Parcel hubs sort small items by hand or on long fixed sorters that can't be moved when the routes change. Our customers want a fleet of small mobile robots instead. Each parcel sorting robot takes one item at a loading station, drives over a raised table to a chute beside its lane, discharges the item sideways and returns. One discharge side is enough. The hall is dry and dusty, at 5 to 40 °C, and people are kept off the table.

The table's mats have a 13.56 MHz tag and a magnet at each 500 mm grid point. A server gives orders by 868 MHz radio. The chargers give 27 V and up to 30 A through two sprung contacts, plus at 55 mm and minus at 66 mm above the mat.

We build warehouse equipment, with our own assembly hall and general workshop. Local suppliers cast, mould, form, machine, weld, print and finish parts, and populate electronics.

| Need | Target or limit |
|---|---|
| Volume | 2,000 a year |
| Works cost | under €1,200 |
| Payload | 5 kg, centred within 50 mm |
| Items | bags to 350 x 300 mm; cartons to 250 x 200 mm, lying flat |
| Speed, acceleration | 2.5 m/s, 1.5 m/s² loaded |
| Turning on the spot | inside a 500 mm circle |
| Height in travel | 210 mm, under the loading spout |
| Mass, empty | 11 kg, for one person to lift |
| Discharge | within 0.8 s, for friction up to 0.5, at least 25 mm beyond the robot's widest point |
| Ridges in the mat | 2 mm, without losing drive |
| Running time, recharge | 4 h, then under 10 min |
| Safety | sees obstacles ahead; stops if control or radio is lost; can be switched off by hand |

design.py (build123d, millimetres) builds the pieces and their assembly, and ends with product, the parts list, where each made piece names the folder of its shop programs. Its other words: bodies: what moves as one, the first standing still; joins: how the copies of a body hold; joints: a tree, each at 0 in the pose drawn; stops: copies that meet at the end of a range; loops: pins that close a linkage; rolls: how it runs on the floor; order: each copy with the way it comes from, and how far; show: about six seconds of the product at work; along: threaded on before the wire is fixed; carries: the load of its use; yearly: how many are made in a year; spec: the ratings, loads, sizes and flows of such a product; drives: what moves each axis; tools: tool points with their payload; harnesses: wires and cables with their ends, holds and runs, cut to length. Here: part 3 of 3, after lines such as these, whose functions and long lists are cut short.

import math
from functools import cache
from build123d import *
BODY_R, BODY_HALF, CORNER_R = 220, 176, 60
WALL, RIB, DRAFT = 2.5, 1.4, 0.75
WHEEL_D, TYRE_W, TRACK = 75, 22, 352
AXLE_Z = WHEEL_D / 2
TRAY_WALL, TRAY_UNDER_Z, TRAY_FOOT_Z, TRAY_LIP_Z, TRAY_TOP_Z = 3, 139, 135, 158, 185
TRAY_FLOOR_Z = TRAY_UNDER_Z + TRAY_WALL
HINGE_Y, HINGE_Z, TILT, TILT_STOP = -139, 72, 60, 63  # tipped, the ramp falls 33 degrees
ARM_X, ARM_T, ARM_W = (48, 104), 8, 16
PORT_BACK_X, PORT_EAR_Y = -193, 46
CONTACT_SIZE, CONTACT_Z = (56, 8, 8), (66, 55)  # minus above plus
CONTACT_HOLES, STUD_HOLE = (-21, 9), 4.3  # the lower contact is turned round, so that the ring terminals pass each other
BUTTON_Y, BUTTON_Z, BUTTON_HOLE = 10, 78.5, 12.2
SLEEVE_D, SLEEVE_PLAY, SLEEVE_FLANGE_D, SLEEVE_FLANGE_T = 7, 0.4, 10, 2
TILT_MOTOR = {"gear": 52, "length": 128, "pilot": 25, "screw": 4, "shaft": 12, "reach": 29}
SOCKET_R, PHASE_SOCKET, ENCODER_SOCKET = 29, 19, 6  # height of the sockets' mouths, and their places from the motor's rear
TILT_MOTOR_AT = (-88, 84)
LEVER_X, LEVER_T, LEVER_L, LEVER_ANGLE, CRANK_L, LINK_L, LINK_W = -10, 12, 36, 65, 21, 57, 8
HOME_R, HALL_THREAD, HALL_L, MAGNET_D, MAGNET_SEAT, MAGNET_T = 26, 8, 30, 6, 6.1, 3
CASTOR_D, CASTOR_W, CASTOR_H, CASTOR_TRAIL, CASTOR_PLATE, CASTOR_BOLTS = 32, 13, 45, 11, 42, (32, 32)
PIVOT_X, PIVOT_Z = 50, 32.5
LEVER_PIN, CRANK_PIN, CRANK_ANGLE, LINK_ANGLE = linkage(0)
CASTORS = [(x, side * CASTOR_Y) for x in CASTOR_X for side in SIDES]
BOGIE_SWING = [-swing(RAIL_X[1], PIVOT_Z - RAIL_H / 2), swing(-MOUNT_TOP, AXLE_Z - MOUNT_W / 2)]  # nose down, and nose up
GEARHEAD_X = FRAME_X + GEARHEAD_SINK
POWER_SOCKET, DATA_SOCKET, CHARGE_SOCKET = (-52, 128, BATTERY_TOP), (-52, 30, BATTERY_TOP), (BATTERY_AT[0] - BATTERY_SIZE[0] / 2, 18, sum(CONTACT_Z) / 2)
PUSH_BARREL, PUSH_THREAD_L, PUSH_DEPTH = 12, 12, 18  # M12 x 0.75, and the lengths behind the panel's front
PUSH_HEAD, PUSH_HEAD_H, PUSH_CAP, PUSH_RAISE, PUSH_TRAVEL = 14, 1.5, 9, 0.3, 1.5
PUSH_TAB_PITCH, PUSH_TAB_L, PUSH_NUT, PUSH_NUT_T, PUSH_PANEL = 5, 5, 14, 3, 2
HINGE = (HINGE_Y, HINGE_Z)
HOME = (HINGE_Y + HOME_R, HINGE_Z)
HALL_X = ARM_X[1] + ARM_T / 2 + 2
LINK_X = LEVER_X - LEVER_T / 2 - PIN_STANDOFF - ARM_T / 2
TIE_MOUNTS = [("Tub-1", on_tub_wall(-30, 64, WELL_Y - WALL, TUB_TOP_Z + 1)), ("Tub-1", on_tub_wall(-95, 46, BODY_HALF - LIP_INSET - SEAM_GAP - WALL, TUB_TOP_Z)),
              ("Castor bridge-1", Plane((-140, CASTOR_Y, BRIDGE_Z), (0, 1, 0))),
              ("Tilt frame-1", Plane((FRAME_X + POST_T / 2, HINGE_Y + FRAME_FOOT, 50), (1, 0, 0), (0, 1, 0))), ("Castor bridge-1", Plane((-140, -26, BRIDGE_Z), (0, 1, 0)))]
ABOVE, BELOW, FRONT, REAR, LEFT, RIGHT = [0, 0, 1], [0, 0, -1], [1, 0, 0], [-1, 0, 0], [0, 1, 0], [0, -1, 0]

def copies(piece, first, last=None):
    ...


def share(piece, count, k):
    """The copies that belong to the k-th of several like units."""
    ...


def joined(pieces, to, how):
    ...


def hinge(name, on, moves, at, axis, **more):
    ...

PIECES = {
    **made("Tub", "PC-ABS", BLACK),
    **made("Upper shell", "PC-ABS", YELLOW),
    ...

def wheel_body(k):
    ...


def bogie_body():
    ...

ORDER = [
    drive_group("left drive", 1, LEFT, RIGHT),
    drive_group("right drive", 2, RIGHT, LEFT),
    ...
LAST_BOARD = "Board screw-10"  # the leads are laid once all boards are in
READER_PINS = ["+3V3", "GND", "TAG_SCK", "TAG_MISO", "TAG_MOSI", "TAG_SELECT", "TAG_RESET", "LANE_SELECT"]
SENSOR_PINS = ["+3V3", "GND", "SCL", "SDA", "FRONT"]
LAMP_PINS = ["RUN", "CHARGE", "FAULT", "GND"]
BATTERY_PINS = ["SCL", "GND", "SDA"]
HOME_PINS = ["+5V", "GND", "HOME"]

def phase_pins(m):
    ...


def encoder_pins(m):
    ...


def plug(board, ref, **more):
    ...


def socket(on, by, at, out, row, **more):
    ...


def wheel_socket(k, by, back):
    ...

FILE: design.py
def tilt_socket(by, back):
    return socket("Tilt gearmotor-1", by, (GEARHEAD_X - TILT_MOTOR["length"] + back, TILT_MOTOR_AT[0] + SOCKET_R, TILT_MOTOR_AT[1]), LEFT, ABOVE)


def lead(name, start, end, via, wires):
    """A harness between two ends, pin for pin; wires are (net, size and colour, amps)."""
    label, (a, b) = {"keyed": f"marker sleeve: {name.lower()}"}, (f"{name.lower()} {side}" for side in "ab")
    return {"name": name, "after": LAST_BOARD, "ends": {a: {**start, **label}, b: {**end, **label}}, "runs": [[a, *via, b]],
            "wires": [[net, f"{a}.{n}", f"{b}.{n}", wire, amps] for n, (net, wire, amps) in enumerate(wires, 1)]}


def loom(name, trunk, *leads):
    """Leads that run together where their ways say "trunk"; "tie n" is the n-th tie mount."""
    holds = {f"tie {n}": {"tie": f"Tie mount-{n}", "at": list(at.offset(7.2).origin), "along": list(at.x_dir)} for n, (_, at) in enumerate(TIE_MOUNTS, 1) if f"tie {n}" in trunk}
    ways = [(one["runs"][0], one["runs"][0].index("trunk")) for one in leads]
    return {"name": name, "after": LAST_BOARD, "ends": {key: end for one in leads for key, end in one["ends"].items()}, "holds": holds,
            "runs": [trunk, *[run for way, k in ways for run in (way[:k] + trunk[:1], trunk[-1:] + way[k + 1:])]], "wires": [wire for one in leads for wire in one["wires"]]}


def signals(nets):
    colours = iter(("white", "yellow", "green", "blue", "brown", "grey"))
    return [(net, "AWG26 " + ("black" if net == "GND" else "red" if net[0] == "+" else next(colours)), 0.15) for net in nets]


def phases(m):
    return [(net, f"AWG18 silicone {colour}", 3.5) for net, colour in zip(phase_pins(m), ("yellow", "green", "blue"))]


def stud(n, y, z):
    """Ring terminal R8-4 of JIS C 2805, for 6.6 to 10.5 mm2."""
    return socket(f"Contact screw-{n}", "ring M4", (PORT_BACK_X + SLEEVE_FLANGE_T, y, z), LEFT, FRONT, mm2=10.5)


# Rails
#   Charge: tail contacts to the pack's XT90 and its 35 A fuse, 27 V, 29 A for five minutes; the pack's charge switch keeps the contacts dead off the dock.
#   BAT: the pack's 10 A fuse and XT30 to the driver board and its 7.5 A fuse; 0.7 A mean, 8 A for a second.
#   SWITCHED: through a 1 A fuse and the stop button in the tail (driver J2) to the converters and the coil of the drives' relay; 0.2 A.
#   +24V: the bridges' supply, through that relay, 16 A, and a MOSFET that charges their capacitors softly. The relay drops when the button is let out, the supply fails or the controller's ALIVE pulses stop,
#     and then lays the bridges on a 1 ohm resistor, so that the motors brake. The controller ends the pulses after 0.5 s without a call from the server.
#   +12V: gate drivers, 20 mA. +5V: converter on the driver board, 1 A; ribbon to the main board, encoders and home sensor. +3V3: regulator on the main board, 0.4 A.
# Consumers
#   Left, right and tilt motor, 3.5 A, and 5.7 A peak for the wheels: a bridge of 8 A MOSFETs each, at driver J3, J4, J5. A comparator limits the wheels to 6.8 A and the tilt to 3.5 A.
#     There are no holding brakes: the tray rests on its pads.
#   Their encoders: main J2, J3, J4. Lamps: J5. Pack's management board: J6. Tag reader and lane sensors: J7. Range finder and front lamps: J8. Tray's home sensor: J9.
HARNESSES = [
    {"name": "Charge lead", "after": "Contact screw-4",
     "ends": {"minus": stud(2, -CONTACT_HOLES[1], CONTACT_Z[0]), "plus": stud(3, CONTACT_HOLES[0], CONTACT_Z[1]), "pack": socket("Battery-1", "XT90", CHARGE_SOCKET, REAR, ABOVE, after="Battery-1")},
     "runs": [["plus", 70, "pack"], ["minus", 70, "pack"]],
     "wires": [["CHARGE+", "plus.1", "pack.1", "AWG8 silicone red", 29], ["GND", "minus.1", "pack.2", "AWG8 silicone black", 29]]},
    lead("Battery lead", plug("Driver", "J1"), socket("Battery-1", "XT30", POWER_SOCKET, ABOVE, LEFT), [160, [60, 140, 98], [-30, 128, 112]],
         [("GND", "AWG16 silicone black", 7.5), ("BAT", "AWG16 silicone red", 7.5)]),
    {"name": "Ribbon", "after": LAST_BOARD, "ends": {"a": plug("Driver", "J6", exit=LEFT), "b": plug("Main", "J1", exit=RIGHT)}, "runs": [["a", 65, [75, 52, 88], "b"]],
     "cables": [{"kind": "ribbon 20-way", "from": "a", "to": "b", "amps": 0.5}]},
    lead("Left phases", plug("Driver", "J3"), wheel_socket(1, "JST VH 3", PHASE_SOCKET), [90, [18, 54, 88]], phases("L")),
    lead("Right phases", plug("Driver", "J4"), wheel_socket(2, "JST VH 3", PHASE_SOCKET), [180, [15, 92, 84], [-16, 40, 76], [-14, -8, 88]], phases("R")),
    loom("Power loom", ["tie 1", 75, "tie 2", 140, [-132, 140, 48], "tie 3"],
         lead("Tilt phases", plug("Driver", "J5"), tilt_socket("JST VH 3", PHASE_SOCKET), [95, [20, 142, 84], "trunk", 125, [-141, 15, 80]], phases("T")),
         lead("Switch lead", plug("Driver", "J2"),
              socket("Main switch-1", "solder", (PORT_BACK_X - WALL + PUSH_DEPTH + PUSH_TAB_L, BUTTON_Y, BUTTON_Z), FRONT, LEFT, pitch=PUSH_TAB_PITCH),
              [95, [30, 152, 78], "trunk", 75, [-148, 22, 76]], [("BUTTON", "AWG22 red", 0.2), ("SWITCHED", "AWG22 orange", 0.2)])),
    lead("Left encoder", plug("Main", "J2"), wheel_socket(1, "JST PH 6", ENCODER_SOCKET), [65, [20, 14, 84]], signals(encoder_pins("L"))),
    lead("Right encoder", plug("Main", "J3"), wheel_socket(2, "JST PH 6", ENCODER_SOCKET), [65, [20, -4, 84]], signals(encoder_pins("R"))),
    loom("Signal loom", ["tie 4", 135, [-115, -61, 52], "tie 5"],
         lead("Tilt encoder", plug("Main", "J4"), tilt_socket("JST PH 6", ENCODER_SOCKET), [105, [15, -52, 78], [-12, -57, 70], "trunk", 85, [-152, -10, 72]], signals(encoder_pins("T"))),
         lead("Lamp lead", plug("Main", "J5"), plug("Lamp", "J1"), [130, [18, -42, 82], [-12, -53, 72], "trunk", 90, [-130, -6, 90]], signals(LAMP_PINS))),
    lead("Pack data", plug("Main", "J6"), socket("Battery-1", "JST XH 3", DATA_SOCKET, ABOVE, LEFT), [125, [-15, 31, 108]], signals(BATTERY_PINS)),
    lead("Reader lead", plug("Main", "J7"), plug("Reader", "J1"), [85, [110, 22, 78], [118, 25, 58]], signals(READER_PINS)),
    lead("Sensor lead", plug("Main", "J8"), plug("Sensor", "J1"), [140, [135, -2, 100], [190, 0, 112]], signals(SENSOR_PINS)),
    lead("Home lead", plug("Main", "J9"), socket("Home sensor-1", "lead", (HALL_X + HALL_L, *HOME), FRONT, ABOVE, pitch=1.2), [135, [114, -48, 86], [152, -88, 76]], signals(HOME_PINS)),
]

product = {
    "name": "Tilt-tray parcel sorting robot",
    "yearly": 2000,
    "pieces": PIECES,
    "bodies": {
        "frame": ["Chassis-1"],
        "left wheel": wheel_body(1),
        "right wheel": wheel_body(2),
        "tray": ["Tray-1", "Tray carrier-1", "Hinge shaft-1", "Lever-1", "Shoulder screw-1", "Home magnet-1", *copies("Tray arm", 1, 2), *copies("Key", 1, 3), *copies("Key set screw", 1, 3),
                 *copies("Hinge circlip", 1, 4), *copies("Hinge spacer", 1, 2), *copies("Tray bush", 1, 6), *copies("Tray screw", 1, 2), *copies("Arm screw", 1, 2),
                 *copies("Carrier screw", 1, 4), *copies("Carrier nut", 1, 4)],
        "crank": ["Crank-1", "Tilt motor shaft-1", "Key-4", "Key set screw-4", "Crank pin-1"],
        "link": ["Link-1", *copies("Pin bush", 1, 2)],
        "bogie": bogie_body(),
        **{f"castor {part} {n}": [f"Castor {part}-{n}"] for n in range(1, 5) for part in ("fork", "wheel")},
        "button": ["Switch button-1"],
    },
    "joins": [
        ["Visor-1", "Upper shell-1", "glue"], ["Lamp lens-1", "Upper shell-1", "glue"], *joined(copies("Rest pad", 1, 4), "Upper shell-1", "snap"),
        *joined(copies("Tower insert", 1, 8), "Tub-1", "press"),  # knurled, and melted in with a hot tip
        # These nuts and standoffs are self-clinching: the sheet flows into their undercuts
        *joined(copies("Chassis nut", 1, 12), "Chassis-1", "press"),
        *joined(copies("Castor nut", 1, 8), "Castor crossbar-1", "press"),
        *joined(copies("Castor nut", 9, 16) + copies("Bracket nut", 1, 4) + copies("Holder nut", 1, 2), "Castor bridge-1", "press"),
        *joined(copies("Bracket nut", 5, 6) + copies("Sensor standoff", 1, 2), "Sensor bracket-1", "press"),
        *joined(copies("Carrier nut", 1, 4), "Tray carrier-1", "press"),
        *[join for k in (1, 2) for join in (
            [f"Tyre-{k}", f"Hub-{k}", "overmould"], [f"Pin bush-{k}", "Link-1", "press"], [f"Pin bush-{k + 2}", f"Castor arm-{k}", "press"], [f"Strap pad-{k}", f"Battery strap-{k}", "glue"],
            [f"Coupling-{k}", f"Wheel shaft-{k}", "clamp"], [f"Coupling-{k}", f"Wheel motor shaft-{k}", "clamp"], [f"Dowel-{k + 8}", f"Castor arm-{k}", "press"],
            *joined(share("Dowel", 2, k + 2), f"Drive mount-{k}", "press"), *joined(share("Bearing inner ring", 2, k), f"Wheel shaft-{k}", "press"))],
        *joined(["Hinge bush-1", "Stop pin-1", *copies("Dowel", 1, 2)], "Tilt frame-1", "press"),
        *joined(["Hinge bush-2", *copies("Dowel", 3, 4)], "Hinge post-1", "press"),
        ["Crank pin-1", "Crank-1", "press"], ["Home magnet-1", "Tray arm-2", "glue"], ["Aerial-1", "Main board-1", "solder"],
        *[[f"Tie mount-{n}", copy, "glue"] for n, (copy, _) in enumerate(TIE_MOUNTS, 1)],
    ],
    "joints": [
        # The bogie follows steps and dips of the mat, and hangs on its stop when the robot is picked up
        hinge("suspension", "frame", "bogie", (PIVOT_X, 0, PIVOT_Z), RIGHT, range=BOGIE_SWING, lifted=True),
        hinge("left wheel", "bogie", "left wheel", (0, TRACK / 2, AXLE_Z), LEFT),
        hinge("right wheel", "bogie", "right wheel", (0, -TRACK / 2, AXLE_Z), LEFT),
        hinge("tilt", "frame", "tray", (ARM_X[0], *HINGE), FRONT, range=[0, TILT_STOP]),
        hinge("crank", "frame", "crank", (LEVER_X, *TILT_MOTOR_AT), FRONT),
        hinge("link", "crank", "link", (LINK_X, *CRANK_PIN), FRONT),
        *[joint for n, (x, y) in enumerate(CASTORS, 1) for joint in (
            hinge(f"castor swivel {n}", "bogie" if x > 0 else "frame", f"castor fork {n}", (x, y, CASTOR_H - 6), ABOVE),
            hinge(f"castor wheel {n}", f"castor fork {n}", f"castor wheel {n}", (x - CASTOR_TRAIL, y, CASTOR_D / 2), LEFT))],
        {"name": "switch", "type": "slide", "on": "frame", "moves": "button", "at": [PORT_BACK_X - WALL - PUSH_HEAD_H, BUTTON_Y, BUTTON_Z], "axis": FRONT, "range": [0, PUSH_TRAVEL]},
    ],
    "loops": [{"between": ["link", "tray"], "at": [LINK_X, *LEVER_PIN], "axis": FRONT}],
    "stops": [
        {"joint": "tilt", "at": 0, "between": ["Tray-1", "Rest pad-2"]},  # it lies on all four pads
        {"joint": "tilt", "at": TILT_STOP, "between": ["Link-1", "Stop pin-1"]},
        {"joint": "suspension", "at": BOGIE_SWING[0], "between": ["Castor arm-1", "Chassis-1"]},
        {"joint": "suspension", "at": BOGIE_SWING[1], "between": ["Drive mount-1", "Chassis-1"]},
    ],
    # Wheels: 0.15 N m x 5 x 0.92 at 640 rpm, which is 2.5 m/s.
    # Tilt: the gearmotor gives the crank 0.19 N m x 51 x 0.73; link and lever multiply that by 3 at level and 1.7 at mid-stroke. One rating stands for the whole stroke, and the current limit allows no higher peak
    "drives": [
        *[{"joint": name, "by": [f"Wheel gearmotor-{k}", f"Wheel motor shaft-{k}"], "rated": 0.68, "peak": 1.1, "speed": 3820, "brake": False} for k, name in enumerate(("left wheel", "right wheel"), 1)],
        {"joint": "tilt", "by": ["Tilt gearmotor-1", "Tilt motor shaft-1"], "rated": 12, "peak": 12, "speed": 160, "brake": False},
    ],
    "tools": [{"on": "Tray-1", "at": [0, 0, TRAY_FLOOR_Z], "payload_kg": 5}],
    "carries": [{"on": ["Tray-1"], "newtons": 49}],
    "rolls": {"along": FRONT, "wheels": [["left wheel", "Tyre-1"], ["right wheel", "Tyre-2"], *[[f"castor wheel {n}", f"Castor wheel-{n}"] for n in range(1, 5)]]},
    "harnesses": HARNESSES,
    "order": ORDER,
    "show": [
        {"move": {"switch": PUSH_TRAVEL}, "seconds": 0.4},
        {"move": {"roll": 450}, "seconds": 1.6},
        {"move": {"tilt": TILT}, "seconds": 1},
        {"light": True, "seconds": 0.6},
        {"move": {"tilt": 0}, "seconds": 1},
        {"move": {"roll": 900}, "seconds": 1.6},
    ],
    "spec": {"grams": 9000, "size": [2 * BODY_R, TRACK + TYRE_W, TRAY_TOP_Z], "volts": 24, "watts": 17, "run_hours": 4},
}
